**Tracked robot chassis platform**

**Who needs it and why**
- Operators of yards, farms and large sites need a radio-controlled tracked base for their own sensors and tools.
- They run and repair the machines themselves, with hand tools.

**Load and performance**
- Carries 50 kg spread over a flat deck, with its centre up to 100 mm above the deck.
- Also takes existing sensor heads of up to 25 kg, with four M4 holes on a 50 mm square.
- Reaches 2 m/s and turns on the spot.
- Climbs, descends and parks on a 30° bank, fully loaded.
- Gets over a square 100 mm kerb.
- Keeps 50 mm clear under the hull, fully loaded.

**Size and mass**
- No more than 750 mm long and 550 mm wide, for site gates and vans.
- No more than 35 kg with one battery, for a two-person lift.

**Power**
- 24 V nominal, 600 W, with 0.8 h at that draw from one battery.
- Uses the operators' 22.2 V, 22 Ah packs: 206 x 65 x 91 mm, 2.5 kg, XT90 plug. Room for three.
- Packs change by hand, without tools.

**Safety and control**
- A stop button to IEC 60947-5-1 cuts both drives.
- From full speed on the level, it stops within 1 m when power or the radio link is lost.
- The remote driver sees the ground ahead, also in the dark.

**Surroundings and upkeep**
- Gravel, wet grass, dust and splashes. No hosing or wading.
- Tracks and running gear can be replaced on site without opening the hull.

**Volume and maker**
- 300 a year.
- The maker has a general machine and fabrication shop, with cutting, forming, welding, machining, printing and finishing. Its suppliers offer castings, forgings, mouldings, extrusions, rubber goods, electronics and standard drive parts.

The designer's answer:

**What a loaded machine asks of its tracks**

I budget 25.5 kg for the chassis with one pack, but size the drives for 29 kg in case the build comes out heavier. With the payload that is 79 kg, or 775 N. Taking rolling drag as 8% of the weight, a 30° bank asks 775 x (0.50 + 0.07) = 441 N, or 221 N a track. Parking there asks 194 N a track.

The sprocket has 13 teeth at 20 mm pitch, so its pitch radius is 41.4 mm. Climbing takes 9.1 N m a side and parking takes 8.0. At 2 m/s the sprocket turns at 462 rpm.

**Two drives in a hull too narrow for both**

Each side gets a 300 W brushless motor on a 7:1 planetary gearbox. It gives 0.87 x 7 x 0.96 = 5.8 N m continuously and 15 N m briefly, against the gearbox's 25 N m rating. The motor turns at 3,230 rpm at full speed, within its 3,300.

With brake, encoder and mounting plate, a unit takes 214 mm inside the wall. Two in line need 428 mm. Track and fender add 117 mm a side, which makes 662 mm against the 550 allowed. Side by side at one end, one motor would need a chain or belt to reach the sprocket axis, and that is another wearing part.

So one unit lies across each end: the left track is driven at the front, the right at the rear. Most drive and idler parts serve both sides, turned half round. The battery and electrics sit between.

**Pulling a track without bending the gearbox**

At peak torque a track pulls with 15 / 0.0414 = 362 N. For both runs and the set tension I allow 880 N on an end wheel. A sprocket straight on the gearbox's 14 mm shaft would put that load 67 mm beyond its shoulder: 880 x 67 / 269 = 219 MPa, reversing every turn.

Instead, a hollow C45 shaft is keyed to the gearbox, and a 25 x 37 x 7 bearing carries its outer end 3.5 mm from the track's middle. An aluminium housing, 44 mm outside and 35 mm inside, holds the bearing. It sees about 9 MPa at its flange.

**Keeping the track tight**

The idler turns on a 12 mm stub axle in a slide with 16 mm of slack and 7 mm of take-up. The axle sees 880 x 25.5 / 154 = 146 MPa of bending at its shoulder. One M6 screw through its centre clamps the slide from outside. At 9 kN, which asks for a stainless screw of class 80, and two faces with friction of 0.15, it holds 2,700 N.

With that screw right out, nothing else would hold its nut inside the hull. So a cage of 0.5 mm spring steel, folded 0.3 mm too shallow, presses the nut to its plate with at least 2.4 N. The friction, 0.7 N, keeps a nut of 0.15 N where the screw left it. Nut and cage are fitted to the plate before it goes into the hull.

I considered a sprung idler. The payload should free only about 3 mm of track, an estimate still to be tested, so one setting serves empty and laden.

**Eight wheels on short cranks**

Rigid wheels are simpler, but a stone under one could take half the weight, 388 N, and jolt the sensors. Vertical struts need sliding guides in the grit. I use eight trailing cranks on bronze hubs, each with an extension spring.

A crank is 59 mm long and swings from 40° to 20° below level, which lifts the wheel 17.7 mm. Wheel force rises from about 50 to 280 N, against a laden average of 775 / 8 = 97 N. A rubber sleeve in the crank's jaw stops it both ways.

Two 2 mm steel plates a side hold the pivots, on aluminium posts from the hull. One wheel at its stop puts 280 x 62.5 mm = 17.5 N m into two posts, about 31 MPa at their feet. The spring's 720 N bends a post harder at its 8 mm groove: 720 x 28 / 4 / 50 = 101 MPa. A welded doubler spreads the posts' moment into the wall.

**A deck that carries and also opens**

The front half of the deck is a fixed plate. The rear half is a hatch over the packs, held shut by magnets. Both rest on side rails and a cross bar.

The full load stands on eight holes near the rails, four in each half. The 50 mm sensor pattern is at mid-span: 25 kg there puts 11.9 N m on 178 mm of sheet, about 178 MPa, but 50 kg would give 356, beyond S235's 235 MPa yield.

**Folded, turned and bought**

At 300 a year, a moulded or pressed hull of 614 x 252 mm does not repay its tools. The hull, covers, deck and fenders are 1.5 mm S235, laser cut and folded with an inside radius of one thickness. Corners therefore need reliefs and open seams, and holes beside bends are drilled afterwards. Bulkheads, end frames and doublers are welded in before powder coating.

Wheel discs are turned from acetal, with tread and bearing seat in one chucking. Their 15 mm solid section would sink or void if moulded. Sprockets are turned aluminium with milled notches. Tracks, gearmotors, bearings, drivers, switches and camera are bought.

**Power, stopping and leads**

One pack holds 22.2 x 22 = 488 Wh. It feeds a 50 A fuse, a contactor and two potted drivers. The stop button opens the contactor and also switches off both drivers, so a stuck contactor does not defeat it. Spring-applied brakes then hold 2 x 7 = 14 N m a side.

Motor and signal leads pass between the bays through two grommeted 20 mm holes in each bulkhead, the motors' power and sensor leads in the lower one. The camera's lead loops in the open, so that the camera can tilt.

**Building it and getting back in**

The gearmotors go into the coated tub first, then housings, shafts and idlers from outside. Posts, inner plates, arms and outer plates follow, then the tracks, with the idlers slack. Electrics, covers, rails, fenders, pack and deck close the job.

To change an arm, the operator takes off the fender, slackens the idler, works the track off and removes sixteen M4 screws and the outer plate. With its spring unhooked, the arm then slides off its pin; the left front one comes off together with the sprocket. The hull stays shut.

**Verdict on each target**

- **Payload:** met. With all 50 kg on the front plate, I estimate 167 N on the worst wheel on level ground, against 280 N at its stop. At its eight holes, at most 29 mm from the rails, the load bends 400 mm of sheet with 245 x 29 / 150 = 47 MPa, of 235. Equipment across both halves would need spacers over a 21 mm bow handle, so the hatch has a flat webbing pull, 4.2 mm high at its screws; 6 mm of packing clears that and the deck's 5 mm screw heads.
- **Sensor heads:** met standing, at about 178 MPa for 25 kg. A jolt of 235 / 178 = 1.3 g would bend the sheet for good, so it needs a stiffener under the square; jolts are then to be tested. The square stands on its corner, so heads that face along it need it turned by 45°.
- **Speed:** 2 m/s is met at 24 V, but missed at the pack's nominal 22.2 V, at about 1.9; the new drive under the kerb gives 2.03, to be tested. The controller holds it to 2, as a fresh pack's 25.2 V would give 2.3, from which a lost link takes 1.1 m.
- **Turning on the spot:** to be tested. I estimate 6.2 N m, slightly above the continuous rating, or 9.3 against 6.7 with the new wheelbase and drive, so long spells of it will heat the motors; how long they bear this, or a 30° climb, must be worked out.
- **30° bank:** torque met for short, steady climbs, 9.1 N m against 15 briefly and 5.8 continuously, and for parking, 8.0 of 14. Nose-down with the tallest load is missed: it tips at about 33°, and front wheels at their stops add 17.7 / 327, or 3°, to the 30. Hard braking would tip it: the brakes can pull with 28 / 0.0414 = 676 N against 671 N of weight on the tracks, which is like standing on 45°. The wheelbase must grow by 90 mm, to tip at about 40° but turn harder, and weaker brakes, still to be sized, must park it without tipping it. Parking takes 388 N, and 671 x tan 37° = 506 N tip it with the front wheels at their stops, so the brakes' spread must be checked, also under a lone sensor head, with less weight to hold the tracks down. The drivers' 0.25 g stop is like 41° on the bank, so a tilt sensor on the control board eases it to 0.05 g there, which is like 32°, takes 4.1 m from full speed and still counts on the new wheelbase. The model that follows doesn't have the new wheelbase, the weaker brakes, the kerb's new drive and shorter hull ends, the sensor square's turn and stiffener, the wider cross bar and wheel arches, or the fender ribs; all of them hold up its release. Grip on wet grass is to be tested. With everything on the front plate it tips at about 20°, so heavy loads must be spread, and a label on the plate gives 25 kg as the most it may carry alone. That much, as tall, tips it at about 27°, or 36° with the new wheelbase, so the label counts on that too. Front wheels at their stops then take off 17.7 / 417, or 2.4°, which leaves 33°, just enough for the 0.05 g stop. But with 429 N of weight on the tracks, brakes tip it from 429 x tan 33° = 279 N, and parking the full load takes 388. So the brakes must also close gently on the move, which is still to be worked out.
- **100 mm kerb:** missed for a square edge. At that height the hull's end stands 8 mm ahead of the tread at the sprocket, because it encloses the motor plate. A larger sprocket helps but needs more torque for the same pull. It needs 16 teeth, for 9.5 mm more radius, and an 8:1 gearbox that bears 15 x 8 / 7 = 17 N m, at 7% less pull. That brings only the tips of the tread's 3.5 mm bars ahead, by about 2 mm, so a narrower motor plate and tensioner must also let the hull's ends come in by 8 mm. The climb is then to be tested.
- **Ground clearance:** met, about 65 mm standing laden and 50.3 with every wheel at its stop; a jolt that crushes the rubber further could go below 50. Must the 50 mm hold in a jolt too? Then the cranks need less travel.
- **Size:** met, 650 x 480 mm, or 740 long with the new wheelbase, of 750 x 550.
- **Mass:** met at the 25.5 kg budget and at the 29 kg allowance, of 35 kg; to be confirmed by weighing.
- **Supply and running time:** the drives are rated for 24 V, but the packs give 22.2 V nominal. 488 / 600 = 0.81 h empties the pack completely, so with the reserve a lithium pack must keep, the running time is missed; 600 W also draws 600 / 22.2 = 27 A, where 24 V would give 25, so I rate the supply for 27 A, within its 50 A fuse, 80 A contactor and 90 A plug. May a second pack count towards the 0.8 h?
- **Packs:** met for room; three take 195 mm of the 199 mm between the cable grommets. Strapping down three and leading out their cables is to be tested.
- **Battery change:** met with just a sensor head on the front plate. Missed when the load also stands on the hatch, which is then bolted down. Will the buyer accept unbolting such a load, with tools, and lifting it off first?
- **Stop button:** met for cutting both drives, through contactor and drivers; its contact breaks 1 A of its 10. Conformity to IEC 60947-5-1 isn't shown until the supplier declares it.
- **Stopping distance:** to be tested. A lost link ramps down at 0.25 g, or 0.82 m. That leaves 0.18 / 2 = 0.09 s to notice the loss, so the receiver's time-out must be shorter, or the ramp steeper. I estimate 0.4 m on the brakes. Their 676 N is 0.87 of the weight, above the 0.65 that tips a tall load, so this stop tips it, and must be tried with one aboard once brakes and wheelbase are changed.
- **View ahead:** to be tested. The camera has two lamps and tilts 15° each way.
- **Dust and splashes:** to be tested. Ball bearings are sealed and drivers potted. The deck's spare holes would let water onto the electrics, so they have rubber plugs, or end blind in the cross bar. But the 1 mm gap ahead of the hatch's tongue opens 2 mm past that bar, above the control board, so the bar must be wider there. The bronze hubs have no seals; their wear in grit must show whether they need them.
- **Site repair:** met for road wheels, arms, sprockets and idlers once the track is off. That step is to be tested: the slide frees about 29 mm and the lugs need about 26. Idlers count on the cage that holds the clamping screw's nut inside the hull.
- **Volume:** met by the processes chosen; capacity is to be confirmed.

Two more points stay open. The side plates clear the wheels by under 3 mm at full travel, where grit can scrape and gravel jam, so wider arches must be worked out. The fenders take a leaning hand, not a foot. Feet will land there all the same, so ribs, still to be sized, must bear a person.

design.py (build123d, millimetres) builds the pieces and their assembly, and ends with product, the parts list, where each made piece names the folder of its shop programs. Its other words: bodies: what moves as one, the first standing still; joins: how the copies of a body hold; joints: a tree, each at 0 in the pose drawn; stops: copies that meet at the end of a range; couples: gears, screws, belts and cables; rolls: how it runs on the floor; springs: their two ends; cables: drawn only; order: each copy with the way it comes from, and how far; show: about six seconds of the product at work; along: threaded on before the wire is fixed; carries: the load of its use; yearly: how many are made in a year; spec: the ratings, loads, sizes and flows of such a product; drives: what moves each axis; tools: tool points with their payload. Part 1 of 3:

FILE: design.py
"""Tracked robot chassis. +x is forward, +y is the robot's left."""

import math

from build123d import *


# ---------------------------------------------------------------- sizes

SHEET = 1.5  # body sheet; every bend has an inside radius of one thickness
RELIEF, SEAM = 1.5, 0.5  # bend relief, open seam
LEAD, SMALL_LEAD = 0.5, 0.3  # lead-in chamfers
EDGE_BREAK = 0.2  # brushed onto the cut edges of the large sheets, while they are flat
PRESS, SLIP, SEAT_PRESS = 0.03, 0.05, 0.01  # interference of pressed seats, play of pilots, a k5 bearing seat
PITCH = {3: 0.5, 4: 0.7, 5: 0.8, 6: 1}
TAP_DRILL = {3: 2.5, 4: 3.3, 5: 4.2, 6: 5}
CLEAR = {3: 3.4, 4: 4.5, 5: 5.5, 6: 6.6}
CLINCH = {3: (4.2, 6.3, 1.5), 4: (5.4, 7.9, 2), 5: (6.4, 8.7, 2)}  # hole, body, height
STANDOFF = {3: 4.2, 4: 7.1}  # body and hole of a clinch standoff
SUNK_HOLE, SUNK_D, SUNK_UNDER = 4.8, 6.8, 0.04  # an M3 countersink that takes two thirds of the sheet, and the head's depth in it
SIDES = (1, -1)

# Hull
HULL_X, HULL_Y, HULL_TOP = 307, 126, 190
CREASE_X, BROW_Z, CHIN_Z, SKIRT_Z = 268, 181, 90, 160
FLOOR_Z, CHIN_LIP = 68, 17
TUB_Y, TUB_TOP = HULL_Y - SHEET, HULL_TOP - 2 * SHEET
TUB_IN = TUB_Y - SHEET
FLOOR_X = HULL_X - (CHIN_Z - FLOOR_Z) - SHEET * math.sqrt(2)
CHIN_SCREW_Y, CHIN_SCREW_DOWN = (-90, -30, 30, 90), 9  # countersunk, so that the chin slides over an edge
END_HOLE_Y, END_HOLE_Z, SKIRT_HOLE = 65, 132, (262, 165)  # a black M3 screw in the skirt's hole ties a cover to the idler's wall
RAIL_PITCH, RAIL_SCREW_Z = 101, 169
RAIL_SCREW_X = [(k - 1.5) * RAIL_PITCH for k in range(4)]
BAY_L, BAY_W = 200, 230
BULKHEAD_X = 200.5  # inner faces of the end bulkheads
MID_BULKHEAD_X = -BULKHEAD_X + BAY_L + 2 * SHEET
LANE_Y, MOTOR_LANE_Z, SIGNAL_LANE_Z, LANE_HOLE = 108, 109, 137, 20  # cable lanes beside the packs
DOUBLER_LOW, DOUBLER_TOP, STUD_L = 91, 131, 15
WINDOW_Y, WINDOW_LOW, WINDOW_TOP, WINDOW_UNDER_SOCKETS = (6, 92), 82, 174, 161  # in the bulkheads
END_FRAME_X, END_FRAME_LOW, END_FRAME_TOP, END_FRAME_RIM = 303.5, 92, 177, 16
TRAY_Z, TRAY_LIP, TRAY_PLAY = 76, 15, 1

# Deck
DECK_X, DECK_Y, DECK_TOP, DECK_LIP = 207, 118.5, 204, 7
DECK_SEAT = DECK_TOP - SHEET
COAMING_Y = DECK_Y - 2 * SHEET
SEAM_X, TONGUE_X, TONGUE_Y, TONGUE_R = -5, 20, 55, 10
DECK_SCREWS_MID = [(3, -81), (3, 81)]
DECK_SCREWS_FRONT = [(199, -95), (199, 95)]
PAYLOAD_HOLES = [(x, y) for x in (68, 160) for y in (-95, 95)]
PAYLOAD_SQUARE_X, PAYLOAD_SQUARE = 103.5, 50
CABLE_HOLE_AT, CABLE_HOLE_D = (136, -70), 25
LABEL_X, LABEL = 188, (24, 90, 0.3)  # the payload plate's load label
HATCH_REAR, HATCH_NOTCH, HATCH_OPEN = -204.5, 15, 105
HATCH_HOLES = [(x, y) for x in (-158, -28) for y in (-98, 86)]
TONGUE_HOLES = [(3, -26), (3, 26)]
CATCHES = [(3, -42), (3, 42)]  # two magnets of 13 N against the 3.4 N that the hatch weighs there
STAY_X, STAY_Y, STAY_Z, STAY_TAB, STAY_HOLE = -100, -109, 170, (20, 12), 4  # the stay's tab under the hatch and its hole in the middle bulkhead
HANDLE_X, HANDLE_SPAN, HANDLE = -40, 20, (70, 40, 2)  # a webbing tab's length, width and thickness
HINGE_X, HINGE_Z, HINGE_Y, HINGE_PITCH, HINGE_LEAF = -203.5, 200, 75, 24, 2
HINGE_ROWS, WALL_SCREW_Z, REAR_WALL_TOP = (-194, -180), 194.3, 198
BAR_W, BAR_H, BAR_SCREW_PITCH = 35, 12, 24
BAR_L = 2 * (COAMING_Y - SHEET)
RAIL_BAR_HOLES = [-BAR_SCREW_PITCH / 2, BAR_SCREW_PITCH / 2]
BAR_END_DEPTH, MAGNET, MAGNET_POCKET = 8, (10, 3), (10.1, 3.1)
HINGE_SCREW_Y = [k * HINGE_Y + j * HINGE_PITCH / 2 for k in SIDES for j in SIDES]
HATCH_SCREWS = [(x, y) for y in HINGE_SCREW_Y for x in HINGE_ROWS]
HANDLE_SCREWS = [(HANDLE_X, k * HANDLE_SPAN / 2) for k in SIDES]
KNUCKLE_D, HINGE_W = 5, 36

# Fenders
FENDER_X, FENDER_CREASE, FENDER_IN, FENDER_OUT, FENDER_TOP, FENDER_LOW = 325, 296, 144, 240, 180, 155
FENDER_HOLES, KEY_HOLE = 6, 5  # in line with the rail screws, for their hexagon key
FENDER_LEG_X, FENDER_LEG_Z, FENDER_TAB = 201, 131, (18, 11)  # the leg runs unbroken past its screws; a heel tab's width, and its length below the screw
FENDER_SCREW_X, FENDER_SCREW_Z = (-192, -109, -20, 20, 109, 192), 136  # a driver reaches them between side plates and track

# Control plates, each about its own middle
PANEL_X, PANEL_Y, PANEL_L, PANEL_W, PANEL_INSET = 239, 64, 54, 112, 4.5
PANEL_TOP = HULL_TOP + SHEET
PANEL_SCREWS = [(i * (PANEL_L / 2 - PANEL_INSET), j * (PANEL_W / 2 - PANEL_INSET)) for i in (-1, 1) for j in (-1, 1)]
STOP_AT, ROCKER_AT, JACK_AT, BLANK_AT = (0, 18), (0, -15), (-7, -37), (8, -37)
METER_AT, GROMMET_AT, ANTENNAS_AT = (0, 16), (-8.5, -28), [(14, -19.5), (14, -37.5)]
STOP_HOLE, ROCKER_CUT, METER_CUT, GROMMET_HOLE, BLANK_HOLE = 22.3, (28, 22), (26, 45.5), 14, 8  # standard panel cut-outs
STOP_STROKE, ROCKER_THROW, METER_WINDOW, ANTENNA_L, ANTENNA_STUD = 4, 24, (21, 39), 104, 9
STOP_BLOCK_DEPTH, ROCKER_DEPTH, METER_DEPTH, JACK_DEPTH = 43, 22, 18, 13
METER_PANE = (23, 41, 1)  # it lies behind the bezel

# Camera
CAMERA_Y, CAMERA_Z, CAMERA_BACK, CAMERA_DEPTH, LAMP_Y = -12.5, 232, 273.5, 28, 34
TILT_AT, TILT_CLAMP_AT, TILT = (268, 208), (266.5, 200.5), 15
BRACKET_T, FOOT_REAR, FOOT_HEEL, FOOT_SLANT, FOOT_RISE, FOOT_Y = SHEET, 256, 268, 55, 17.3, 22.5
CAMERA_SCREWS = [(y, z) for y in (-17, 17) for z in (218, 233)]
CAMERA_LID, CAMERA_LID_SCREWS = 6, [(k * 27, z) for k in SIDES for z in (-10, 10)]
CAMERA_LEAD_D, CAMERA_LOOP, CAMERA_LEAD = 5, 22, [(247, -42, 210), (255, 21, CAMERA_Z), (CAMERA_BACK, 21, CAMERA_Z)]  # its lead rises from the grommet and loops over the meter

# Track
TRACK_Y, TRACK_W, BELT, TREAD, TRACK_PITCHES = 187, 80, 2.5, 3.5, 67
CORD = 1.4  # depth of the aramid cords under the running face
LUG_W, LUG_H, GUIDE_W, GUIDE_H = 12.5, 5.5, 18, 10
AXIS_Z, SPROCKET_X, IDLER_X = 112, 255, 266
SPROCKET_D, SPROCKET_TEETH, RIM_W, DRUM_D = 80, 13, 14, 55
GUIDE_GAP, GUIDE_FLANGE = GUIDE_W + 3, 3  # discs and sprocket flanges hold the guide lugs between them
RECESS_D, RECESS_DEPTH, WEB, SPROCKET_PCD, CENTRE_DIMPLE = 52, 16, 6, 40, (5, 3)
NOTCH_R, NOTCH_DEPTH, NOTCH_MOUTH = 2.75, 7, 9.5
IDLER_D, WHEEL_D, DISC_W = 78, 58, 15
DISC_OUT = GUIDE_GAP / 2 + DISC_W
WHEEL_Z, WHEEL_PITCH = WHEEL_D / 2 + BELT + TREAD, 109
WHEEL_X = [(k - 1.5) * WHEEL_PITCH for k in range(4)]
WHEEL_BEARING, IDLER_BEARING, DRIVE_BEARING = (8, 22, 7), (12, 24, 6), (25, 37, 7)  # 608, 6901, 6805
TRACK_WHEELS = [(SPROCKET_X, AXIS_Z, SPROCKET_D / 2), (-IDLER_X, AXIS_Z, IDLER_D / 2), (WHEEL_X[0], WHEEL_Z, WHEEL_D / 2), (WHEEL_X[-1], WHEEL_Z, WHEEL_D / 2)]

# Suspension; places are measured from an arm's pivot
ARM_L, ARM_DROOP, ARM_SWING, ARM_T, ARM_GAP = 59, 40, 20, 3, 13
AXLE_AT = (-ARM_L * math.cos(math.radians(ARM_DROOP)), -ARM_L * math.sin(math.radians(ARM_DROOP)))
PIVOT_X, PIVOT_Z = [x - AXLE_AT[0] for x in WHEEL_X], WHEEL_Z - AXLE_AT[1]
HOOK_AT, ANCHOR_AT, BUFFER_AT, POST_AT = (12, 19), (-32, 48), (-62, 16.5), (-72, 28)
FRAME_T, FRAME_GAP, FRAME_TOP, FRAME_REAR = 2, 26, 57, -80
INNER_PLATE_Y = TRACK_Y - FRAME_GAP / 2 - FRAME_T
PIN_D, PIN_PLAY, HUB_D, HUB_SEAT, HUB_PRESS = 8, 0.08, 15, 12, 0.05  # the press takes half of the pin's play
PIN_PILOT, PILOT_HOLE = (5.8, 1.8), 6  # a frame pin's spigot in the inner plate
BUFFER_D, BUFFER_BORE, BUFFER_L, BUFFER_GIVE = 15, 7, 20, 1.5  # the jaw squeezes it so far at full bump
HOOK_D, HOOK_SEAT = 8, 4
POST_FLATS, POST_L, POST_STEM, GROOVE_W, AXLE_COLLAR, DISC_LIP, DISC_PRESS = 14, INNER_PLATE_Y - TUB_Y, 10, 4.5, 12, 3, 0.1
PIN_THREAD, AXLE_THREAD, POST_THREAD, POST_END_THREAD = 10, 11, 14, 8.5  # thread depths
# 80 N/mm, wound without initial tension: 100 N at rest and 720 N at full bump, which is 50 and 280 N at the wheel, and 1180 MPa in the hooks.
# 50 kg on the deck ask up to 106 N of a wheel (3.2 of its 17.7 travel, 370 MPa); on the payload plate alone, 167 N (7.4, 630 MPa).
SPRING_D, SPRING_WIRE, SPRING_COILS, SPRING_PRELOAD = 20, 4, 8, 1.3
SPRING_REACH = (HOOK_D + SPRING_WIRE) / 2
SPRING_L = math.dist(HOOK_AT, ANCHOR_AT) + 2 * SPRING_REACH
SPRING_HOOK = (SPRING_L - SPRING_PRELOAD - (SPRING_COILS + 1) * SPRING_WIRE) / 2
SHIM = (8.1, 12, DISC_OUT - 2 * WHEEL_BEARING[2] - ARM_GAP / 2 - ARM_T)  # between an arm and its disc's bearings
ARM_HOLES = [((0, 0), HUB_SEAT), (AXLE_AT, WHEEL_BEARING[0]), (HOOK_AT, HOOK_SEAT)]
ARM_WINDOW = [(-17, -10), (-27, -6.5), (-46, 15), (-50, -12), (-55, -21), (-48, -27.5), (-37, -27)]
SKID_L, SKID_T, SKID_TOP, SKID_H, SKID_RAMP = 390, 5, 149, 7, (20, 4)  # under the track's upper run
SKID_SCREWS, SKID_EAR, SKID_HOLE = [(x, 135) for x in (-150, 0, 150)], 12, 3.6
FRAME_WINDOWS = [  # rear station first
    [(-52, 28), (-44, 22), (-42, 14), (-28, 18), (-3, 16), (15, 8), (23, 18), (16, 30), (-21, 30), (-28, 23)],
    [(-54, 30), (-53, 25), (-20, 22), (1, 11), (6, 19), (-7, 32)],
    [(-38, 27), (-27, 22), (-12, 13), (-3, 12), (0, 19), (-7, 31), (-35, 31)],
    [(-63, 23), (-49, 23), (-31, 21), (-41, 28), (-55, 29)],
]

# Drive
MOTOR_PLATE_T, MOTOR_BOLT_X, MOTOR_BOLT_Z = 8, 37, 170
GEARBOX_D, GEARBOX_L, GEARBOX_PILOT, GEARBOX_PCD, GEAR_RATIO = 60, 66, 40, 52, 7  # PLE60 output face
OUTPUT_D, OUTPUT_L, KEY, KEY_L, KEYWAY_TOP = 14, 35, 5, 25, 9.3  # DIN 6885 key 5 x 5
MOTOR_D, MOTOR_L, ENCODER_L, MOTOR_FLANGE, MOTOR_HOLES, MOTOR_PILOT = 57, 100, 16, 5, 47.14, 38.1  # NEMA 23
GEARBOX_Y = TUB_IN - MOTOR_PLATE_T
BRAKE_L, OUTLET, OUTLET_AT = 24, (13, 17, 20), (32.5, -3.5, -80)  # the leads leave a block on the motor's side, toward its end
HOUSING_D, HOUSING_L, HOUSING_FLANGE_D, HOUSING_FLANGE, HOUSING_PCD, HOUSING_SPIGOT = 44, 71.5, 74, 7, 62, 5
BEARING_Y, BEARING_FLOAT, SEAL, HOUSING_BORE = 180, 1, (28, 37, 6), 35
OUTPUT_SHOULDER, SHAFT_STEM, SHAFT_FLANGE_D, SHAFT_FLANGE, SHAFT_HOLLOW = 5, 24, 50, 7, 19
SHAFT_Y, KEY_END, WEB_Y = GEARBOX_Y + OUTPUT_SHOULDER, GEARBOX_Y + OUTPUT_L + 1, TRACK_Y + TRACK_W / 2 - RECESS_DEPTH - WEB
SHAFT_WASHER, SEAL_PRESS, SEAL_LIP = (5.5, 18, 2), 0.2, 0.4  # DIN 440 M5; the seal's oversize in its seat, and its lip's grip
MOTOR_PLATE_OUTLINE = [(-26, -37), (26, -37), (44, -19), (44, 66), (-44, 66), (-44, -19)]
MOTOR_BOLTS = [(k * MOTOR_BOLT_X, MOTOR_BOLT_Z - AXIS_Z) for k in SIDES]
COUNTERBORE = (9, 5.2)
MOTOR_FLAT, SET_SCREW_L, SET_SCREW_Z = 3.5, 6, 13 - GEARBOX_L  # the gearbox's input sleeve grips the flat of the motor's shaft
KEY_Z, KEY_FLOOR = 7.5, OUTPUT_D / 2 - 3

# Track tensioner; places are measured from the idler's axis, outboard first
SLIDE_OUT, SLIDE_IN, SLIDE_LOW, SLIDE_HIGH, SLIDE_T = 12, 32, 14, 20, 12
# Slack frees 29 of track, and lifting the guide lugs over the idler takes 26.
# The track is set once, 2 past tight, which takes up the 3 that the payload frees. A wheel at full bump frees 7 more; the drive lugs need 11 to climb out.
SLACK, TAKE_UP = 16, 7
TONGUE_IN, TONGUE_OUT, TONGUE_W, TONGUE_H, SLOT_PLAY = 14, 9, 10, 3, 0.4
T_NUT, IDLER_WASHER, IDLER_BOLT_L = (15, 6, 9.7, 6), (6.4, 16, 2), 100  # DIN 508 M6 x 10: the foot's side and height, the neck's width and height
CAGE_X, CAGE_FOOT, CAGE_W, CAGE_T = (-32, 18), 10, 10, 0.5  # the slot nut's cage, longer than the nut's way
CAGE_SCREWS = [(CAGE_X[0] - 6, 0), (CAGE_X[1] + 6, 0)]
DRAW_Z, DRAW_GAP, LUG_T, LUG_L, LUG_SCREW_PITCH = 13, 15, 10, 32, 20
LUG_X = SLIDE_OUT + DRAW_GAP + LUG_T / 2
LUG_SCREWS = [(LUG_X, DRAW_Z + k * LUG_SCREW_PITCH / 2) for k in (-1, 1)]
NUT_PLATE_OUTLINE, NUT_PLATE_SCREWS = [(-60, -20), (37, -20), (37, 30), (-60, 30)], [(-54, -13), (-54, 13)]
NUT_PLATE_T, STUB_D, STUB_PILOT, STUB_PILOT_L, IDLER_COLLAR, END_FLOAT = 8, 22, 14, 8, 15, 0.1
STUB_Y, STUB_POCKET, STUB_END_Y = TUB_Y + SLIDE_T, STUB_PILOT_L + 0.5, TRACK_Y + DISC_OUT + END_FLOAT
STUB_SHOULDER = TRACK_Y - DISC_OUT - STUB_Y
DRAW_THREAD, DRAW_HOLE = 15, 6.2
IDLER_SPACER_BORE, IDLER_SPACER_L = IDLER_BEARING[0] + 0.2, 2 * (DISC_OUT - 2 * IDLER_BEARING[2])

# Battery and electrics
PACK, PACK_X, PAD_T, STRAP_Y, STRAP_W, STRAP_T = (65, 206, 91), -99, 3, 55, 20, 1.5
PACK_Z, PAD, PAD_R, STRAP_SLOT = TRAY_Z + SHEET + PAD_T, (BAY_L - 4, PACK[1]), 4, (STRAP_W + 6, 4)
STRAP_SLOTS = [(PACK_X + dx, y) for dx in (-92, -(PACK[0] + STRAP_T) / 2, (PACK[0] + STRAP_T) / 2, 92) for y in (-STRAP_Y, STRAP_Y)]
SOCKET_Z, SOCKET_PITCH, SOCKET_WINDOW, SOCKET_SCREW_Y = 177, 38, (104, 13), 57
XT90, SOCKET_DEPTH, SOCKET_H, PLUG_OUT = (21, 10), 20, 17, 16
SHELF_X, SHELF_T, SHELF = 102, 2, (188, 220)
TRAY_HOLES, SHELF_HOLES = (150, 216), (156, 202)
SHELF_TOP = TRAY_Z + SHELF_T
DRIVER_X, DRIVER_Y, DRIVER, DRIVER_HOLES = 142, 52, (82, 52, 38), (92, 44)
PORT_OUT, MOTOR_PORTS, COMMAND_PORT, TERMINAL_AT = 4, [(18, 28, 20, 10), (-8, 34.7, 14, 6)], (15, 30), (-32, 12)  # a driver's sockets for phases and sensors (x, z, width, height), and for its command
RECEIVER_PORTS = {"board": (-18, 0), "camera": (6, 4), "antenna 1": (19, -8), "antenna 2": (12, -8)}
CONTACTOR_AT, CONTACTOR_HOLES, FUSE_AT, FUSE_HOLES, RECEIVER_AT, RECEIVER_HOLES = (55, -22), 52, (55, -75), 56, (150, 0), 58
CONTACTOR, FUSE, RECEIVER, STUD_PITCH, STUD_H = (42, 40, 46), (46, 22, 18), (48, 38, 14), 24, 8
CONTROL_FUSE_AT, CONTROL_FUSE_HOLES, CONTROL_FUSE, PRECHARGE = (55, -52), 46, (36, 14, 18), (STUD_PITCH, 8, 6)
BOARD_AT, BOARD, BOARD_HOLES, BOARD_STANDOFF = (52, 55), (66, 80, 1.6), (58, 72), 10
BOARD_Z, BOARD_R = TRAY_Z + BOARD_STANDOFF, 3
SUPPLY_PITCH = 3.96  # JST VH; the other plugs are JST XH, and none of them fits here
BOARD_PLUGS = {"supply": (-16, -34), "coil": (-2, -34), "front driver": (14, -34), "receiver": (27, -18), "meter": (27, -3),
               "rear driver": (27, 12), "charge": (-16, 34), "rocker": (-2, 34), "stop": (12, 34)}

UP = (Align.CENTER, Align.CENTER, Align.MIN)
DOWN = (Align.CENTER, Align.CENTER, Align.MAX)


# ---------------------------------------------------------------- helpers

def polar(r, angle):
    return r * math.cos(math.radians(angle)), r * math.sin(math.radians(angle))


def ring_of(pcd, count, start=0):
    return [polar(pcd / 2, start + k * 360 / count) for k in range(count)]


def corners(length, width, at=(0, 0)):
    return [(at[0] + i * length / 2, at[1] + j * width / 2) for i in (-1, 1) for j in (-1, 1)]


def at_pivots(*places):
    return [(x + dx, PIVOT_Z + dz) for dx, dz in places for x in PIVOT_X]


def shape(points):
    """A closed outline, face up whichever way round its points run."""
    area = sum(a[0] * b[1] - a[1] * b[0] for a, b in zip(points, points[1:] + points[:1]))
    return Polygon(*(points if area > 0 else points[::-1]), align=None)


def strip(points, t=SHEET):
    """Section of folded sheet: one face follows the points, and the metal lies to their left."""
    line = [Vector(p) for p in points]
    lefts = [Vector(0, 0, 1).cross((b - a).normalized()) for a, b in zip(line, line[1:])]
    pairs = list(zip(lefts[:1] + lefts, lefts + lefts[-1:]))
    back = [p + (a + b) * (t / (1 + a.dot(b))) for p, (a, b) in zip(line, pairs)]
    with BuildSketch() as section:
        shape([(p.X, p.Y) for p in line + back[::-1]])
        for p, q, (a, b) in list(zip(line, back, pairs))[1:-1]:
            inside, outside = (q, p) if a.cross(b).Z > 0 else (p, q)
            fillet(section.vertices().sort_by_distance(outside)[0], 2 * t)
            fillet(section.vertices().sort_by_distance(inside)[0], t)
    return section.sketch


def plate(points):
    with BuildSketch() as outline:
        shape(points)
    return outline.sketch


def along_x(section, x0, x1):
    """Extrudes a sketch drawn in y and z."""
    extrude(Plane.YZ.offset(x0) * section, amount=abs(x1 - x0), dir=(math.copysign(1, x1 - x0), 0, 0))


def along_y(section, y0, y1):
    """Extrudes a sketch drawn in x and z."""
    extrude(Plane.XZ.offset(-y0) * section, amount=abs(y1 - y0), dir=(0, math.copysign(1, y1 - y0), 0))


def turned(*steps):
    """Revolves a stack of (diameter, from z, to z)."""
    points = [(d / 2, z) for d, *ends in steps for z in ends]
    revolve(Plane.XZ * plate([(0, points[0][1]), *points, (0, points[-1][1])]), Axis.Z)


def bore(d, z0, z1):
    with Locations((0, 0, min(z0, z1))):
        Cylinder(d / 2, abs(z1 - z0), align=UP, mode=Mode.SUBTRACT)


def rims(part, *places):
    """The circular edges about z at (diameter, z)."""
    return [e for e in part.edges().filter_by(GeomType.CIRCLE) for d, z in places
            if abs(e.radius - d / 2) < 0.004 and (e.arc_center - Vector(0, 0, z)).length < 0.004]


def across(x, y, z, way):
    """A place whose z points along +y or -y, and whose y points up."""
    return Plane((x, y, z), x_dir=(-way, 0, 0), z_dir=(0, way, 0)).location


def lengthwise(x, y, z, way):
    """A place whose z points along +x or -x, and whose y points up."""
    return Plane((x, y, z), x_dir=(0, way, 0), z_dir=(way, 0, 0)).location


def pierce(d, places, reach=2 * SHEET):
    with Locations(*places):
        Cylinder(d / 2, 2 * reach, mode=Mode.SUBTRACT)


def countersink(places):
    """For M3 screws in sheet, going down from each place."""
    with Locations(*places):
        CounterSinkHole(SUNK_HOLE / 2, SUNK_D / 2, 2 * SHEET, 90)


def break_edges(sheet, size, holes=True):
    """Chamfers a sheet's cut edges on both faces. A size of 0 leaves them as cut; clinch parts want their holes sharp."""
    if not size:
        return
    beside = {}
    for face in sheet.faces():
        for edge in face.edges():
            beside.setdefault(edge, []).append(face)
    skin, todo = set(), list(sheet.faces().sort_by(SortBy.AREA)[-2:])
    while todo:
        face = todo.pop()
        skin.add(face)
        for edge in face.edges():
            at = edge.position_at(0.5)
            todo += [other for other in beside[edge] if other not in skin and other.normal_at(at).dot(face.normal_at(at)) > 0.999]
    cut = [edge for edge, faces in beside.items() if len({face in skin for face in faces}) == 2]
    chamfer([edge for edge in cut if holes or not edge.is_closed], size)


def drill_depth(size, depth):
    return depth + 3 * PITCH[size]


def tapped(size, depth, places):
    """Blind threads, going down from each place."""
    with Locations(*places):
        Cylinder(size / 2, depth, align=DOWN, mode=Mode.SUBTRACT)
        Cylinder(TAP_DRILL[size] / 2, drill_depth(size, depth), align=DOWN, mode=Mode.SUBTRACT)


def both_ends(half):
    return [Pos(0, 0, half), Pos(0, 0, -half) * Rot(180, 0, 0)]


def chin_places(depth=0):
    """On the outside of a cover's lower lip, or so far in from it; z points out."""
    return [Plane((HULL_X - CHIN_SCREW_DOWN, y, CHIN_Z - CHIN_SCREW_DOWN), x_dir=(0, 1, 0), z_dir=(1, 0, -1)).location * Pos(0, 0, -depth) for y in CHIN_SCREW_Y]


# Hole patterns
SPROCKET_SCREWS = ring_of(SPROCKET_PCD, 3, 90)
GEARBOX_SCREWS, HOUSING_SCREWS, MOTOR_SCREWS = ring_of(GEARBOX_PCD, 4, 45), ring_of(HOUSING_PCD, 4), corners(MOTOR_HOLES, MOTOR_HOLES)
DRIVER_SCREWS = [p for k in SIDES for p in corners(*DRIVER_HOLES, (DRIVER_X, -k * DRIVER_Y))]
UNIT_SCREWS = [(x + k * span / 2, y) for (x, y), span in ((CONTACTOR_AT, CONTACTOR_HOLES), (FUSE_AT, FUSE_HOLES), (CONTROL_FUSE_AT, CONTROL_FUSE_HOLES),
                                                        (RECEIVER_AT, RECEIVER_HOLES)) for k in SIDES]
BOARD_SCREWS = corners(*BOARD_HOLES, BOARD_AT)
TRAY_SCREWS, SHELF_FEET = corners(*TRAY_HOLES, (PACK_X, 0)), corners(*SHELF_HOLES, (SHELF_X, 0))
SET_SCREW_PLACE = Pos(MOTOR_FLAT + SET_SCREW_L, 0, SET_SCREW_Z) * Rot(0, 90, 0)
DIAGONAL = [Rot(0, 0, 0), Rot(0, 0, 180)]  # the right drive is the left one, turned half round


# ---------------------------------------------------------------- hull

def slide_slot():
    """The way of the idler slide's tongue, through wall and nut plate."""
    with BuildSketch() as slot:
        with Locations(((TONGUE_OUT + TAKE_UP - TONGUE_IN - SLACK) / 2, 0)):
            RectangleRounded(TONGUE_IN + SLACK + TONGUE_OUT + TAKE_UP, TONGUE_W + SLOT_PLAY, 1)
    return slot.sketch


def make_tub(edge_break=EDGE_BREAK):
    # The floor's open corners are closed with seam sealer before coating
    fold_x, end_x, root_z = FLOOR_X - 4.5, HULL_X - SHEET - 0.3, FLOOR_Z + 2 * SHEET + 0.7
    ramp = [(FLOOR_X, FLOOR_Z), (FLOOR_X + 20.5, FLOOR_Z + 20.5)]
    half_wall = [(FLOOR_X + 3.5, root_z), (end_x, CHIN_Z + 0.6), (end_x, BROW_Z - 2), (CREASE_X + 4, TUB_TOP)]
    wall = plate(half_wall + [(-x, z) for x, z in half_wall[::-1]])
    with BuildPart() as tub:
        along_x(strip([(-TUB_Y, root_z), (-TUB_Y, FLOOR_Z), (TUB_Y, FLOOR_Z), (TUB_Y, root_z)]), -fold_x, fold_x)
        with Locations((0, 0, FLOOR_Z)):
            Box(2 * (fold_x + RELIEF), 2 * (TUB_IN - SHEET - 0.8), SHEET, align=UP)
        along_y(strip([(fold_x + RELIEF, FLOOR_Z), *ramp]), SEAM - TUB_IN, TUB_IN - SEAM)
        along_y(strip([*[(-x, z) for x, z in ramp[::-1]], (-fold_x - RELIEF, FLOOR_Z)]), SEAM - TUB_IN, TUB_IN - SEAM)
        for side, turn in zip(SIDES, DIAGONAL):
            along_y(wall, side * TUB_IN, side * TUB_Y)
            pierce(CLEAR[6], [across(x, side * TUB_Y, z, side) for x, z in at_pivots(ANCHOR_AT, POST_AT)])
            pierce(CLINCH[5][0], [across(x, side * TUB_Y, FENDER_SCREW_Z, side) for x in FENDER_SCREW_X])
            pierce(CLINCH[5][0], [across(x, side * TUB_Y, RAIL_SCREW_Z, side) for x in RAIL_SCREW_X])
            drive, idler = turn * across(SPROCKET_X, TUB_Y, AXIS_Z, 1), turn * across(-IDLER_X, TUB_Y, AXIS_Z, 1)
            pierce(GEARBOX_PILOT + 0.5, [drive])
            pierce(CLEAR[5], [drive * Pos(p) for p in HOUSING_SCREWS] + [idler * Pos(p) for p in LUG_SCREWS + NUT_PLATE_SCREWS])
            pierce(CLEAR[6], [drive * Pos(p) for p in MOTOR_BOLTS])
            extrude(idler * slide_slot(), amount=-SHEET, mode=Mode.SUBTRACT)
            pierce(CLINCH[3][0], [turn * p for p in chin_places(SHEET)])
            pierce(CLINCH[3][0], [turn * across(-SKIRT_HOLE[0], TUB_Y, SKIRT_HOLE[1], 1)])
        pierce(STANDOFF[4], [(x, y, FLOOR_Z) for x, y in TRAY_SCREWS + SHELF_FEET])
        break_edges(tub, edge_break, holes=False)
    return tub.part


def make_wall_doubler():
    # Drawn in x and z. Carries the frame posts' clinch studs and spreads their moment, 17 N m a station at full bump
    with BuildPart() as doubler:
        with BuildSketch():
            with Locations((0, (DOUBLER_LOW + DOUBLER_TOP) / 2)):
                RectangleRounded(2 * (BULKHEAD_X + SHEET), DOUBLER_TOP - DOUBLER_LOW, 2)
            with Locations(*at_pivots(ANCHOR_AT, POST_AT)):
                Circle(6 / 2, mode=Mode.SUBTRACT)
        extrude(amount=SHEET / 2, both=True)
    return doubler.part


def make_end_frame():
    # Ties the ends of the walls, which the tracks pull apart with up to 55 N m
    height = END_FRAME_TOP - END_FRAME_LOW
    with BuildPart() as frame:
        with BuildSketch():
            Rectangle(2 * TUB_IN, height)
            RectangleRounded(2 * (TUB_IN - END_FRAME_RIM), height - 2 * END_FRAME_RIM, 12, mode=Mode.SUBTRACT)
        extrude(amount=SHEET)
    return frame.part


def bulkhead(sockets):
    # Drawn in y and z, to weld between the tub's walls; its sides step in for the doublers
    low, narrow, step_z = FLOOR_Z + SHEET, TUB_IN - SHEET, DOUBLER_TOP + SEAM
    top = WINDOW_UNDER_SOCKETS if sockets else WINDOW_TOP
    half = [(narrow - 3, low), (narrow, low + 3), (narrow, step_z), (TUB_IN, step_z), (TUB_IN, TUB_TOP - 3), (TUB_IN - 3, TUB_TOP)]
    with BuildPart() as wall:
        with BuildSketch():
            shape(half + [(-y, z) for y, z in half[::-1]])
            with Locations((LANE_Y, MOTOR_LANE_Z), (LANE_Y, SIGNAL_LANE_Z)):
                Circle(LANE_HOLE / 2, mode=Mode.SUBTRACT)
            with Locations(*[(k * sum(WINDOW_Y) / 2, (WINDOW_LOW + top) / 2) for k in SIDES]):
                RectangleRounded(WINDOW_Y[1] - WINDOW_Y[0], top - WINDOW_LOW, 12, mode=Mode.SUBTRACT)
            if sockets:
                with Locations((STAY_Y, STAY_Z)):
                    Circle(STAY_HOLE / 2, mode=Mode.SUBTRACT)
                with Locations((0, SOCKET_Z)):
                    RectangleRounded(*SOCKET_WINDOW, 1, mode=Mode.SUBTRACT)
                    with Locations((-SOCKET_SCREW_Y, 0), (SOCKET_SCREW_Y, 0)):
                        Circle(CLEAR[3] / 2, mode=Mode.SUBTRACT)
        extrude(amount=SHEET)
    return wall.part


def make_end_bulkhead():
    return bulkhead(False)


def make_middle_bulkhead():
    return bulkhead(True)


def make_side_rail():
    with BuildPart() as rail:
        along_x(strip([(HULL_Y, SKIRT_Z), (HULL_Y, HULL_TOP), (COAMING_Y, HULL_TOP), (COAMING_Y, DECK_SEAT)]), -DECK_X, DECK_X)
        pierce(CLEAR[5], [across(x, HULL_Y, RAIL_SCREW_Z, 1) for x in RAIL_SCREW_X])
        pierce(CLEAR[3], [across(x, COAMING_Y, WALL_SCREW_Z, 1) for x in RAIL_BAR_HOLES])
    return rail.part


def end_cover(coaming):
    """Drawn as the nose; its inboard edge folds up to close the raised deck."""
    # The folded corners keep a bend relief and an open seam
    face = [(HULL_X - CHIN_LIP, CHIN_Z - CHIN_LIP), (HULL_X, CHIN_Z), (HULL_X, BROW_Z), (CREASE_X, HULL_TOP)]
    first, last, root_z = DECK_X + SEAM, CREASE_X - 4, TUB_TOP - 1.2
    inner = COAMING_Y - SHEET - SEAM
    corner = HULL_X - SHEET - 0.3
    drive_ear = plate([(first, SKIRT_Z), (corner, SKIRT_Z), (corner, BROW_Z - 2), (CREASE_X + 10, root_z), (first, root_z)])
    idler_ear = plate([(first, SKIRT_Z), (corner, SKIRT_Z), (CREASE_X + 10, root_z), (first, root_z)])
    with BuildPart() as cover:
        along_y(strip([*face, (DECK_X, HULL_TOP), *coaming]), -inner, inner)
        along_y(strip([*face, (last + RELIEF, HULL_TOP)]), -HULL_Y, HULL_Y)
        along_y(strip([(last + RELIEF, HULL_TOP), (DECK_X + SHEET + 0.8, HULL_TOP)]), 0.8 + SHEET - TUB_Y, TUB_Y - SHEET - 0.8)
        along_x(strip([(HULL_Y, root_z), (HULL_Y, HULL_TOP), (inner + RELIEF, HULL_TOP)]), first, last)
        along_x(strip([(-inner - RELIEF, HULL_TOP), (-HULL_Y, HULL_TOP), (-HULL_Y, root_z)]), first, last)
        for side, ear in zip(SIDES, (drive_ear, idler_ear)):
            along_y(ear, side * TUB_Y, side * HULL_Y)
        with BuildSketch(Plane.XY.offset(HULL_TOP)):
            with Locations((PANEL_X, -PANEL_Y)):
                RectangleRounded(PANEL_L - 13, PANEL_W - 22, 3)
                with Locations(*PANEL_SCREWS):
                    Circle(CLINCH[3][0] / 2)
        extrude(amount=-SHEET, mode=Mode.SUBTRACT)
        pierce(CLEAR[6], [across(SPROCKET_X + k * MOTOR_BOLT_X, HULL_Y, MOTOR_BOLT_Z, 1) for k in SIDES])
        pierce(CLEAR[3], [across(SKIRT_HOLE[0], -HULL_Y, SKIRT_HOLE[1], 1)])
        pierce(3, [lengthwise(HULL_X, k * END_HOLE_Y, END_HOLE_Z, 1) for k in SIDES])
        countersink(chin_places())
    return cover.part


def make_nose_cover(edge_break=EDGE_BREAK):
    blank = end_cover([(DECK_X, DECK_SEAT), (DECK_X - 19, DECK_SEAT)])
    with BuildPart() as cover:
        add(blank)
        pierce(CLINCH[5][0], [(x, y, DECK_SEAT) for x, y in DECK_SCREWS_FRONT])
        break_edges(cover, edge_break, holes=False)
    return cover.part


def make_tail_cover(edge_break=EDGE_BREAK):
    blank = end_cover([(DECK_X, REAR_WALL_TOP)])
    with BuildPart() as cover:
        add(blank)
        pierce(CLEAR[3], [lengthwise(DECK_X, y, WALL_SCREW_Z, 1) for y in HINGE_SCREW_Y])
        break_edges(cover, edge_break, holes=False)
    return cover.part


def make_fender(edge_break=EDGE_BREAK):
    # The folded corners keep a bend relief and an open seam
    channel = [(FENDER_OUT, FENDER_LOW), (FENDER_OUT, FENDER_TOP), (FENDER_IN, FENDER_TOP), (FENDER_IN, FENDER_LOW)]
    fold_x, root_z = FENDER_CREASE - 4, FENDER_TOP - 4.3
    run = (FENDER_X - FENDER_CREASE) / (FENDER_TOP - FENDER_LOW)
    ear_x = lambda z: FENDER_CREASE - (SHEET + SEAM) * math.hypot(1, run) + (FENDER_TOP - z) * run
    with BuildPart() as fender:
        along_x(strip([*channel, (TUB_Y, FENDER_LOW), (TUB_Y, FENDER_LEG_Z)]), 0, FENDER_LEG_X)  # the leg on the tub's wall
        along_x(strip([*channel, (TUB_Y + 3.8, FENDER_LOW)]), FENDER_LEG_X, FENDER_LEG_X + RELIEF)
        along_x(strip([*channel, (TUB_Y + SEAM, FENDER_LOW)]), FENDER_LEG_X + RELIEF, fold_x)
        along_x(strip([(FENDER_OUT - 3.8, FENDER_TOP), (FENDER_IN + 3.8, FENDER_TOP)]), fold_x, fold_x + RELIEF)
        along_y(strip([(FENDER_X, FENDER_LOW), (FENDER_CREASE, FENDER_TOP), (fold_x + RELIEF, FENDER_TOP)]), FENDER_IN, FENDER_OUT)
        for y, low in ((FENDER_OUT - SHEET, FENDER_LOW), (FENDER_IN, FENDER_LOW + 2.5)):
            along_y(plate([(fold_x, low), (ear_x(low), low), (ear_x(root_z), root_z), (fold_x, root_z)]), y, y + SHEET)
        mirror(about=Plane.YZ)
        with BuildSketch(Plane.XZ.offset(-TUB_Y)) as tabs:
            with Locations(*[(x, FENDER_LEG_Z) for x in FENDER_SCREW_X]):
                Rectangle(FENDER_TAB[0], FENDER_LEG_Z - FENDER_SCREW_Z + FENDER_TAB[1], align=(Align.CENTER, Align.MAX))
            fillet(tabs.vertices().group_by(Axis.Y)[0], 5)
        extrude(amount=-SHEET)
        with Locations(across(0, FENDER_OUT, RAIL_SCREW_Z, 1)):
            with GridLocations(RAIL_PITCH, 0, FENDER_HOLES, 1):
                Cylinder(KEY_HOLE / 2, 4 * SHEET, mode=Mode.SUBTRACT)
        pierce(KEY_HOLE, [across(x, FENDER_IN, RAIL_SCREW_Z, 1) for x in RAIL_SCREW_X])
        pierce(CLEAR[5], [across(x, TUB_Y, FENDER_SCREW_Z, 1) for x in FENDER_SCREW_X])
        break_edges(fender, edge_break)
    return fender.part


# ---------------------------------------------------------------- deck

def deck_section():
    return strip([(DECK_Y, DECK_TOP - DECK_LIP), (DECK_Y, DECK_TOP), (-DECK_Y, DECK_TOP), (-DECK_Y, DECK_TOP - DECK_LIP)])


def tongue(gap):
    """The hatch's side of the stepped seam, grown by gap."""
    with BuildSketch() as outline:
        half = [(SEAM_X - 20, TONGUE_Y + 30), (SEAM_X + gap, TONGUE_Y + 30), (SEAM_X + gap, TONGUE_Y + gap), (TONGUE_X + gap, TONGUE_Y + gap)]
        shape(half + [(x, -y) for x, y in half[::-1]])
        fillet(outline.vertices().group_by(Axis.X)[-1], TONGUE_R + gap)
        fillet(outline.vertices().group_by(Axis.X)[1].sort_by(Axis.Y)[1:3], TONGUE_R - gap)
    return outline.sketch


def make_payload_plate(edge_break=EDGE_BREAK):
    # The rated load stands on the four outer holes here and the four in the hatch, beside the rails; the square in the middle takes a sensor of up to 25 kg
    with BuildPart() as deck:
        along_x(deck_section(), SEAM_X + SEAM, DECK_X + SEAM)
        extrude(Plane.XY.offset(DECK_SEAT) * tongue(SEAM), amount=SHEET, mode=Mode.SUBTRACT)
        with BuildSketch(Plane.XY.offset(DECK_SEAT)):
            with Locations(*DECK_SCREWS_MID, *DECK_SCREWS_FRONT):
                Circle(CLEAR[5] / 2)
            with Locations(*PAYLOAD_HOLES):
                Circle(CLEAR[4] / 2)
            with Locations((PAYLOAD_SQUARE_X, 0)):
                with PolarLocations(PAYLOAD_SQUARE / math.sqrt(2), 4):
                    Circle(CLEAR[4] / 2)
            with Locations(CABLE_HOLE_AT):
                Circle(CABLE_HOLE_D / 2)
        extrude(amount=SHEET, mode=Mode.SUBTRACT)
        break_edges(deck, edge_break)
    return deck.part


def make_hatch(edge_break=EDGE_BREAK):
    lip_x, heel = HATCH_REAR + HATCH_NOTCH, COAMING_Y - SHEET - SEAM  # the heel dips between the rails as the hatch opens
    with BuildPart() as hatch:
        along_x(deck_section(), lip_x, SEAM_X - SEAM)
        along_x(strip([(heel, DECK_TOP), (-heel, DECK_TOP)]), HATCH_REAR, lip_x)
        extrude(Plane.XY.offset(DECK_SEAT) * tongue(-SEAM), amount=SHEET)
        with BuildSketch(Plane.XY.offset(DECK_SEAT)):
            with Locations(*HATCH_HOLES, *HANDLE_SCREWS):
                Circle(CLEAR[4] / 2)
            with Locations(*TONGUE_HOLES):
                Circle(CLEAR[5] / 2)
            with Locations(*HATCH_SCREWS):
                Circle(CLEAR[3] / 2)
        extrude(amount=SHEET, mode=Mode.SUBTRACT)
        break_edges(hatch, edge_break)
    return hatch.part


def make_stay_tab():
    # Drawn in x and z, hanging from its welded edge
    with BuildPart() as tab:
        with BuildSketch() as outline:
            Rectangle(*STAY_TAB, align=(Align.CENTER, Align.MAX))
            fillet(outline.vertices().group_by(Axis.Y)[0], 5)
            with Locations((0, -STAY_TAB[1] / 2)):
                Circle(STAY_HOLE / 2, mode=Mode.SUBTRACT)
        extrude(amount=SHEET / 2, both=True)
    return tab.part


def make_cross_bar():
    # Carries the payload plate's rear edge and the hatch's catch. Under a payload, two M5 through the tongue's holes bolt the hatch down
    with BuildPart() as bar:
        Box(BAR_W, BAR_L, BAR_H, align=DOWN)
        pierce(5, DECK_SCREWS_MID, BAR_H)
        tapped(5, 7, TONGUE_HOLES)  # for M5x8; blind, so that no water drips through
        pierce(MAGNET_POCKET[0], CATCHES, MAGNET_POCKET[1])
        tapped(3, BAR_END_DEPTH, [across(x, side * BAR_L / 2, WALL_SCREW_Z - DECK_SEAT, side) for x in RAIL_BAR_HOLES for side in SIDES])
    return bar.part


def control_plate(rounds, windows):
    with BuildPart() as panel:
        with BuildSketch():
            RectangleRounded(PANEL_L, PANEL_W, 4)
            for at, d in rounds:
                with Locations(at):
                    Circle(d / 2, mode=Mode.SUBTRACT)
            for at, size in windows:
                with Locations(at):
                    Rectangle(*size, mode=Mode.SUBTRACT)
        extrude(amount=SHEET)
        countersink([(x, y, SHEET) for x, y in PANEL_SCREWS])
    return panel.part


def make_stop_plate():
    return control_plate([(STOP_AT, STOP_HOLE), (JACK_AT, 8.2), (BLANK_AT, BLANK_HOLE)], [(ROCKER_AT, ROCKER_CUT)])


def make_meter_plate():
    return control_plate([(GROMMET_AT, GROMMET_HOLE), *[(at, CLEAR[6]) for at in ANTENNAS_AT]], [(METER_AT, METER_CUT)])


def make_camera_foot():
    t, foot_half = BRACKET_T, 19
    slant = Plane((FOOT_HEEL, 0, PANEL_TOP), x_dir=(0, 1, 0), z_dir=(polar(1, FOOT_SLANT)[0], 0, polar(1, FOOT_SLANT)[1]))
    top = Vector(FOOT_HEEL, PANEL_TOP) + Vector(polar(FOOT_RISE, FOOT_SLANT))
    with BuildPart() as foot:
        along_y(strip([(FOOT_REAR, PANEL_TOP), (FOOT_HEEL, PANEL_TOP), (top.X, top.Y)], t), -foot_half, foot_half)
        extrude(slant.offset(2.8) * strip([(-FOOT_Y, 14), (-FOOT_Y, 0), (FOOT_Y, 0), (FOOT_Y, 14)], t), amount=FOOT_RISE - 2.8, dir=slant.z_dir)
        tips = foot.edges().filter_by(Axis.Y).filter_by(lambda e: slant.to_local_coords(e.center()).Y > 13.9)
        fillet(tips, 3.5)
        with Locations(*[slant.location * Pos(y, 0, 10.5) for y in (-7, 7)]):
            Box(7, 4 * t, 6, mode=Mode.SUBTRACT)
        pierce(CLEAR[3], [across(x, side * FOOT_Y, z, side) for x, z in (TILT_AT, TILT_CLAMP_AT) for side in SIDES])
        pierce(CLEAR[3], [(PANEL_X + PANEL_L / 2 - PANEL_INSET, y, PANEL_TOP) for y in (-14, 0, 14)])
    return foot.part

def make_camera_cradle():
    t, low, high = BRACKET_T, CAMERA_Z - 19, CAMERA_Z + 6
    root, wide = CAMERA_BACK - 2 * t - 0.5, FOOT_Y + t
    reach = Vector(TILT_CLAMP_AT) - Vector(TILT_AT)
    down, sweep = math.degrees(math.atan2(reach.Y, reach.X)), TILT - math.degrees((CLEAR[3] - 3) / 2 / reach.length)
    with BuildSketch() as cheek:
        shape([(root, high), (root - 4, high), (259.5, 203), (261, 196), (271.5, 195.5), (274, 203), (root + 2, low - 4), (root, low - 2)])
        fillet(cheek.vertices().sort_by(Axis.Y)[:2], 3)
        with Locations(TILT_AT):
            Circle(CLEAR[3] / 2, mode=Mode.SUBTRACT)
        with BuildLine(mode=Mode.PRIVATE) as swing:
            CenterArc(TILT_AT, reach.length, down - sweep, 2 * sweep)
        SlotArc(swing.wire(), CLEAR[3], mode=Mode.SUBTRACT)
    with BuildPart() as cradle:
        extrude(Plane.XY.offset(low) * strip([(root, -wide), (CAMERA_BACK, -wide), (CAMERA_BACK, wide), (root, wide)], t), amount=high - low)
        for side in SIDES:
            along_y(cheek.sketch, side * FOOT_Y, side * wide)
        pierce(CLEAR[3], [lengthwise(CAMERA_BACK, y, z, 1) for y, z in CAMERA_SCREWS])
    return cradle.part


# ---------------------------------------------------------------- suspension

def side_plate(pin_hole, post_hole, edge_break=0):
    """Drawn in x and z. The arches clear the wheel discs by 2.6 at full bump, and by 1 with the buffer crushed flat."""
    at = lambda k, dx, dz: (PIVOT_X[k] + dx, PIVOT_Z + dz)
    with BuildPart() as frame:
        with BuildSketch() as outline:
            with BuildLine():
                for k in range(4):
                    ThreePointArc(at(k, -5, -5), at(k, -30, 6.5), at(k, -58, 12))
                    onward = [at(k, -76, 10), at(k - 1, 5, -4), at(k - 1, -5, -5)] if k else [at(0, FRAME_REAR, 14), at(0, FRAME_REAR, FRAME_TOP)]
                    Polyline(at(k, -58, 12), at(k, -68, 9.5), at(k, -72, 8), *onward)
                Polyline(at(0, FRAME_REAR, FRAME_TOP), at(3, -24, FRAME_TOP), at(3, -24, 34))
                ThreePointArc(at(3, -24, 34), at(3, -11, 21), at(3, -1, 4))
                Line(at(3, -1, 4), at(3, -5, -5))
            make_face()
            fillet(outline.vertices().group_by(Axis.Y)[-1], 6)
            with Locations(*at_pivots((0, 0))):
                Circle(7.5)
            with Locations(*[(x, z - SKID_EAR / 4) for x, z in SKID_SCREWS]):  # ears for the skid
                SlotOverall(1.5 * SKID_EAR, SKID_EAR, rotation=90)
            with Locations(*SKID_SCREWS):
                Circle(CLINCH[3][0] / 2, mode=Mode.SUBTRACT)
            for k, window in enumerate(FRAME_WINDOWS):
                with BuildSketch(mode=Mode.SUBTRACT) as opening:
                    shape([at(k, *p) for p in window])
                    fillet(opening.vertices(), 1)
            with Locations(*[at(k, ANCHOR_AT[0] + WHEEL_PITCH / 2, 46) for k in range(3)]):
                SlotOverall(WHEEL_PITCH - 22, 8, mode=Mode.SUBTRACT)
            with Locations(at(1, -62, 36), at(2, -62, 36)):
                Circle(1.5, mode=Mode.SUBTRACT)
            with Locations(*at_pivots((0, 0), BUFFER_AT)):
                Circle(pin_hole / 2, mode=Mode.SUBTRACT)
            with Locations(*at_pivots(ANCHOR_AT, POST_AT)):
                Circle(post_hole / 2, mode=Mode.SUBTRACT)
        extrude(amount=FRAME_T / 2, both=True)
        break_edges(frame, edge_break, holes=False)
    return frame.part


def make_outer_plate(edge_break=EDGE_BREAK):
    return side_plate(4.3, CLEAR[4], edge_break)


def make_inner_plate():
    return side_plate(PILOT_HOLE, POST_STEM + 0.3)


def make_skid():
    # Drawn in x and z. A slack upper run slides on it between the rows of lugs, 9 clear of springs and plates
    half, low = SKID_L / 2, SKID_TOP - SKID_H
    end = [(half, low), (half, SKID_TOP - SKID_RAMP[1]), (half - SKID_RAMP[0], SKID_TOP)]
    with BuildPart() as skid:
        with BuildSketch():
            shape(end + [(-x, z) for x, z in end[::-1]])
            with Locations(*[(x, z + SKID_EAR / 4) for x, z in SKID_SCREWS]):
                SlotOverall(1.5 * SKID_EAR + 2, SKID_EAR + 2, rotation=90)
            with Locations(*SKID_SCREWS):
                Circle(SKID_HOLE / 2, mode=Mode.SUBTRACT)
        extrude(amount=SKID_T / 2, both=True)
    return skid.part


def make_arm_plate():
    # One cheek of a bell crank. Its jaw meets the buffer at rebound and at bump
    reach, rest = math.hypot(*BUFFER_AT), math.degrees(math.atan2(BUFFER_AT[1], BUFFER_AT[0]))
    root, tip, heel = reach - BUFFER_D / 2 - 1.5, reach + 7, (4, -2)
    flanks = ((-BUFFER_D / 2, rest, (root, 2 * tip)), (BUFFER_D / 2 - BUFFER_GIVE, rest + ARM_SWING, (2 * tip, root)))
    jaw = [Vector(r, aside).rotate(Axis.Z, angle) for aside, angle, rs in flanks for r in rs]
    with BuildPart() as arm:
        with BuildSketch() as outline:
            shape([(0, 0), polar(22, 185), polar(50, rest - 12), polar(tip, rest - 12), polar(tip, rest + ARM_SWING + 12), AXLE_AT])
            Polygon(*jaw, align=None, mode=Mode.SUBTRACT)
            fillet(outline.vertices().filter_by(lambda v: v.X < -15 and v.Y > -30), 1.5)
            SlotCenterPoint(Vector(AXLE_AT) / 2, AXLE_AT, 16)
            SlotCenterPoint((Vector(heel) + Vector(HOOK_AT)) / 2, HOOK_AT, 9.5)
            Circle(11)
            with BuildSketch(mode=Mode.SUBTRACT) as window:
                shape(ARM_WINDOW)
                fillet(window.vertices(), 2)
            for at, d in ARM_HOLES:
                with Locations(at):
                    Circle(d / 2, mode=Mode.SUBTRACT)
        extrude(amount=ARM_T / 2, both=True)
    return arm.part


def make_pivot_hub():
    # Bronze bush that spaces the two cheeks
    half, seat = FRAME_GAP / 2 - 0.15, HUB_SEAT + HUB_PRESS
    with BuildPart() as hub:
        turned((seat, -half, -ARM_GAP / 2), (HUB_D, -ARM_GAP / 2, ARM_GAP / 2), (seat, ARM_GAP / 2, half))
        bore(PIN_D, -half, half)
        chamfer(rims(hub, (seat, -half), (seat, half)), LEAD)
    return hub.part


def make_frame_pin():
    # Pivot or buffer pin between the side plates. Its inner screw has permanent threadlocker, and holds it when the outer one is undone
    half, d = FRAME_GAP / 2, PIN_D - PIN_PLAY
    foot = -half - PIN_PILOT[1]
    with BuildPart() as pin:
        turned((PIN_PILOT[0], foot, -half), (d, -half, half))
        chamfer(rims(pin, (PIN_PILOT[0], foot), (d, half)), SMALL_LEAD)
        tapped(4, PIN_THREAD, [Pos(0, 0, half), Pos(0, 0, foot) * Rot(180, 0, 0)])
    return pin.part


def make_frame_post():
    # Hexagon bar, screwed onto a stud in the tub's wall. It carries both side plates, and a spring hooks into its groove
    middle, end = POST_L + FRAME_T + FRAME_GAP / 2, POST_L + FRAME_T + FRAME_GAP
    with BuildPart() as post:
        turned((POST_STEM, POST_L, middle - GROOVE_W / 2), (HOOK_D, middle - GROOVE_W / 2, middle + GROOVE_W / 2), (POST_STEM, middle + GROOVE_W / 2, end))
        with BuildSketch():
            RegularPolygon(POST_FLATS / 2, 6, major_radius=False)
        extrude(amount=POST_L)
        chamfer(rims(post, (POST_STEM, end)), LEAD)
        tapped(4, POST_END_THREAD, [Pos(0, 0, end)])
        tapped(6, POST_THREAD, [Rot(180, 0, 0)])
    return post.part


def make_wheel_axle():
    half, d = DISC_OUT - 0.3, WHEEL_BEARING[0]
    with BuildPart() as axle:
        turned((d, -half, -ARM_GAP / 2), (AXLE_COLLAR, -ARM_GAP / 2, ARM_GAP / 2), (d, ARM_GAP / 2, half))  # 608 seats
        chamfer(rims(axle, (d, -half), (d, half)), LEAD)
        tapped(5, AXLE_THREAD, both_ends(half))
    return axle.part


def make_spring_pin():
    # Shut in between the cheeks
    half, seat = ARM_GAP / 2 + ARM_T, HOOK_SEAT + PRESS
    with BuildPart() as pin:
        turned((seat, -half, -ARM_GAP / 2), (HOOK_D, -ARM_GAP / 2, ARM_GAP / 2), (seat, ARM_GAP / 2, half))
        chamfer(rims(pin, (seat, -half), (seat, half)), SMALL_LEAD)
    return pin.part


def tube(inner, outer, length):
    with BuildPart() as ring:
        with BuildSketch():
            Circle(outer / 2)
            Circle(inner / 2, mode=Mode.SUBTRACT)
        extrude(amount=length)
    return ring.part


def make_spring():
    bend = (SPRING_D - SPRING_WIRE) / 2 - 0.25  # the hooks lie just within the coils
    coils = tube(SPRING_D - 2 * SPRING_WIRE, SPRING_D, SPRING_L - 2 * SPRING_HOOK)
    with BuildPart() as hook:
        Torus(bend, SPRING_WIRE / 2, rotation=(90, 0, 0))
        Box(2 * SPRING_D, 2 * SPRING_D, bend, align=DOWN, mode=Mode.INTERSECT)
        for x, length in ((bend, SPRING_HOOK - bend + 1), (-bend, 2)):
            with Locations((x, 0)):
                Cylinder(SPRING_WIRE / 2, length, align=UP)
    with BuildPart() as spring:
        with Locations((0, 0, SPRING_HOOK)):
            add(coils)
        with Locations(Pos(0, 0, bend), Pos(0, 0, SPRING_L - bend) * Rot(180, 0, 0)):
            add(hook.part)
    return spring.part


def make_buffer():
    return tube(BUFFER_BORE, BUFFER_D, BUFFER_L)  # stretched onto its pin


def disc(d, bearing):
    """Two bearings press in from the outer face, against a lip that takes the guide lugs' push."""
    seat, depth = bearing[1] - DISC_PRESS, 2 * bearing[2]
    with BuildPart() as wheel:
        turned((d, -DISC_W, 0))
        bore(seat, -depth, 0)
        bore(bearing[1] - DISC_LIP, -DISC_W, 0)
        chamfer(rims(wheel, (d, 0), (d, -DISC_W)), 1)
        chamfer(rims(wheel, (seat, 0)), LEAD)
    return wheel.part


def make_wheel_disc():
    return disc(WHEEL_D, WHEEL_BEARING)


def make_idler_disc():
    return disc(IDLER_D, IDLER_BEARING)


# ---------------------------------------------------------------- track and drive


def track_line(out):
    """The track's run round its wheels, so far outside the running face; it starts at the sprocket's front."""
    pairs = list(zip(TRACK_WHEELS, TRACK_WHEELS[1:] + TRACK_WHEELS[:1]))
    leaves = [math.degrees(math.atan2(b[1] - a[1], b[0] - a[0]) - math.acos((a[2] - b[2]) / math.dist(a[:2], b[:2]))) % 360 for a, b in pairs]
    on = lambda wheel, angle: Vector(wheel[:2]) + Vector(polar(wheel[2] + out, angle))
    wrap = lambda wheel, a, b: Edge.make_three_point_arc(on(wheel, a), on(wheel, (a + b) / 2), on(wheel, b))
    edges = []
    for (wheel, ahead), arrive, leave in zip(pairs, [0] + leaves, leaves):
        edges += [wrap(wheel, arrive, leave), Edge.make_line(on(wheel, leave), on(ahead, leave))]
    return edges + [wrap(TRACK_WHEELS[0], leaves[-1], 360)]
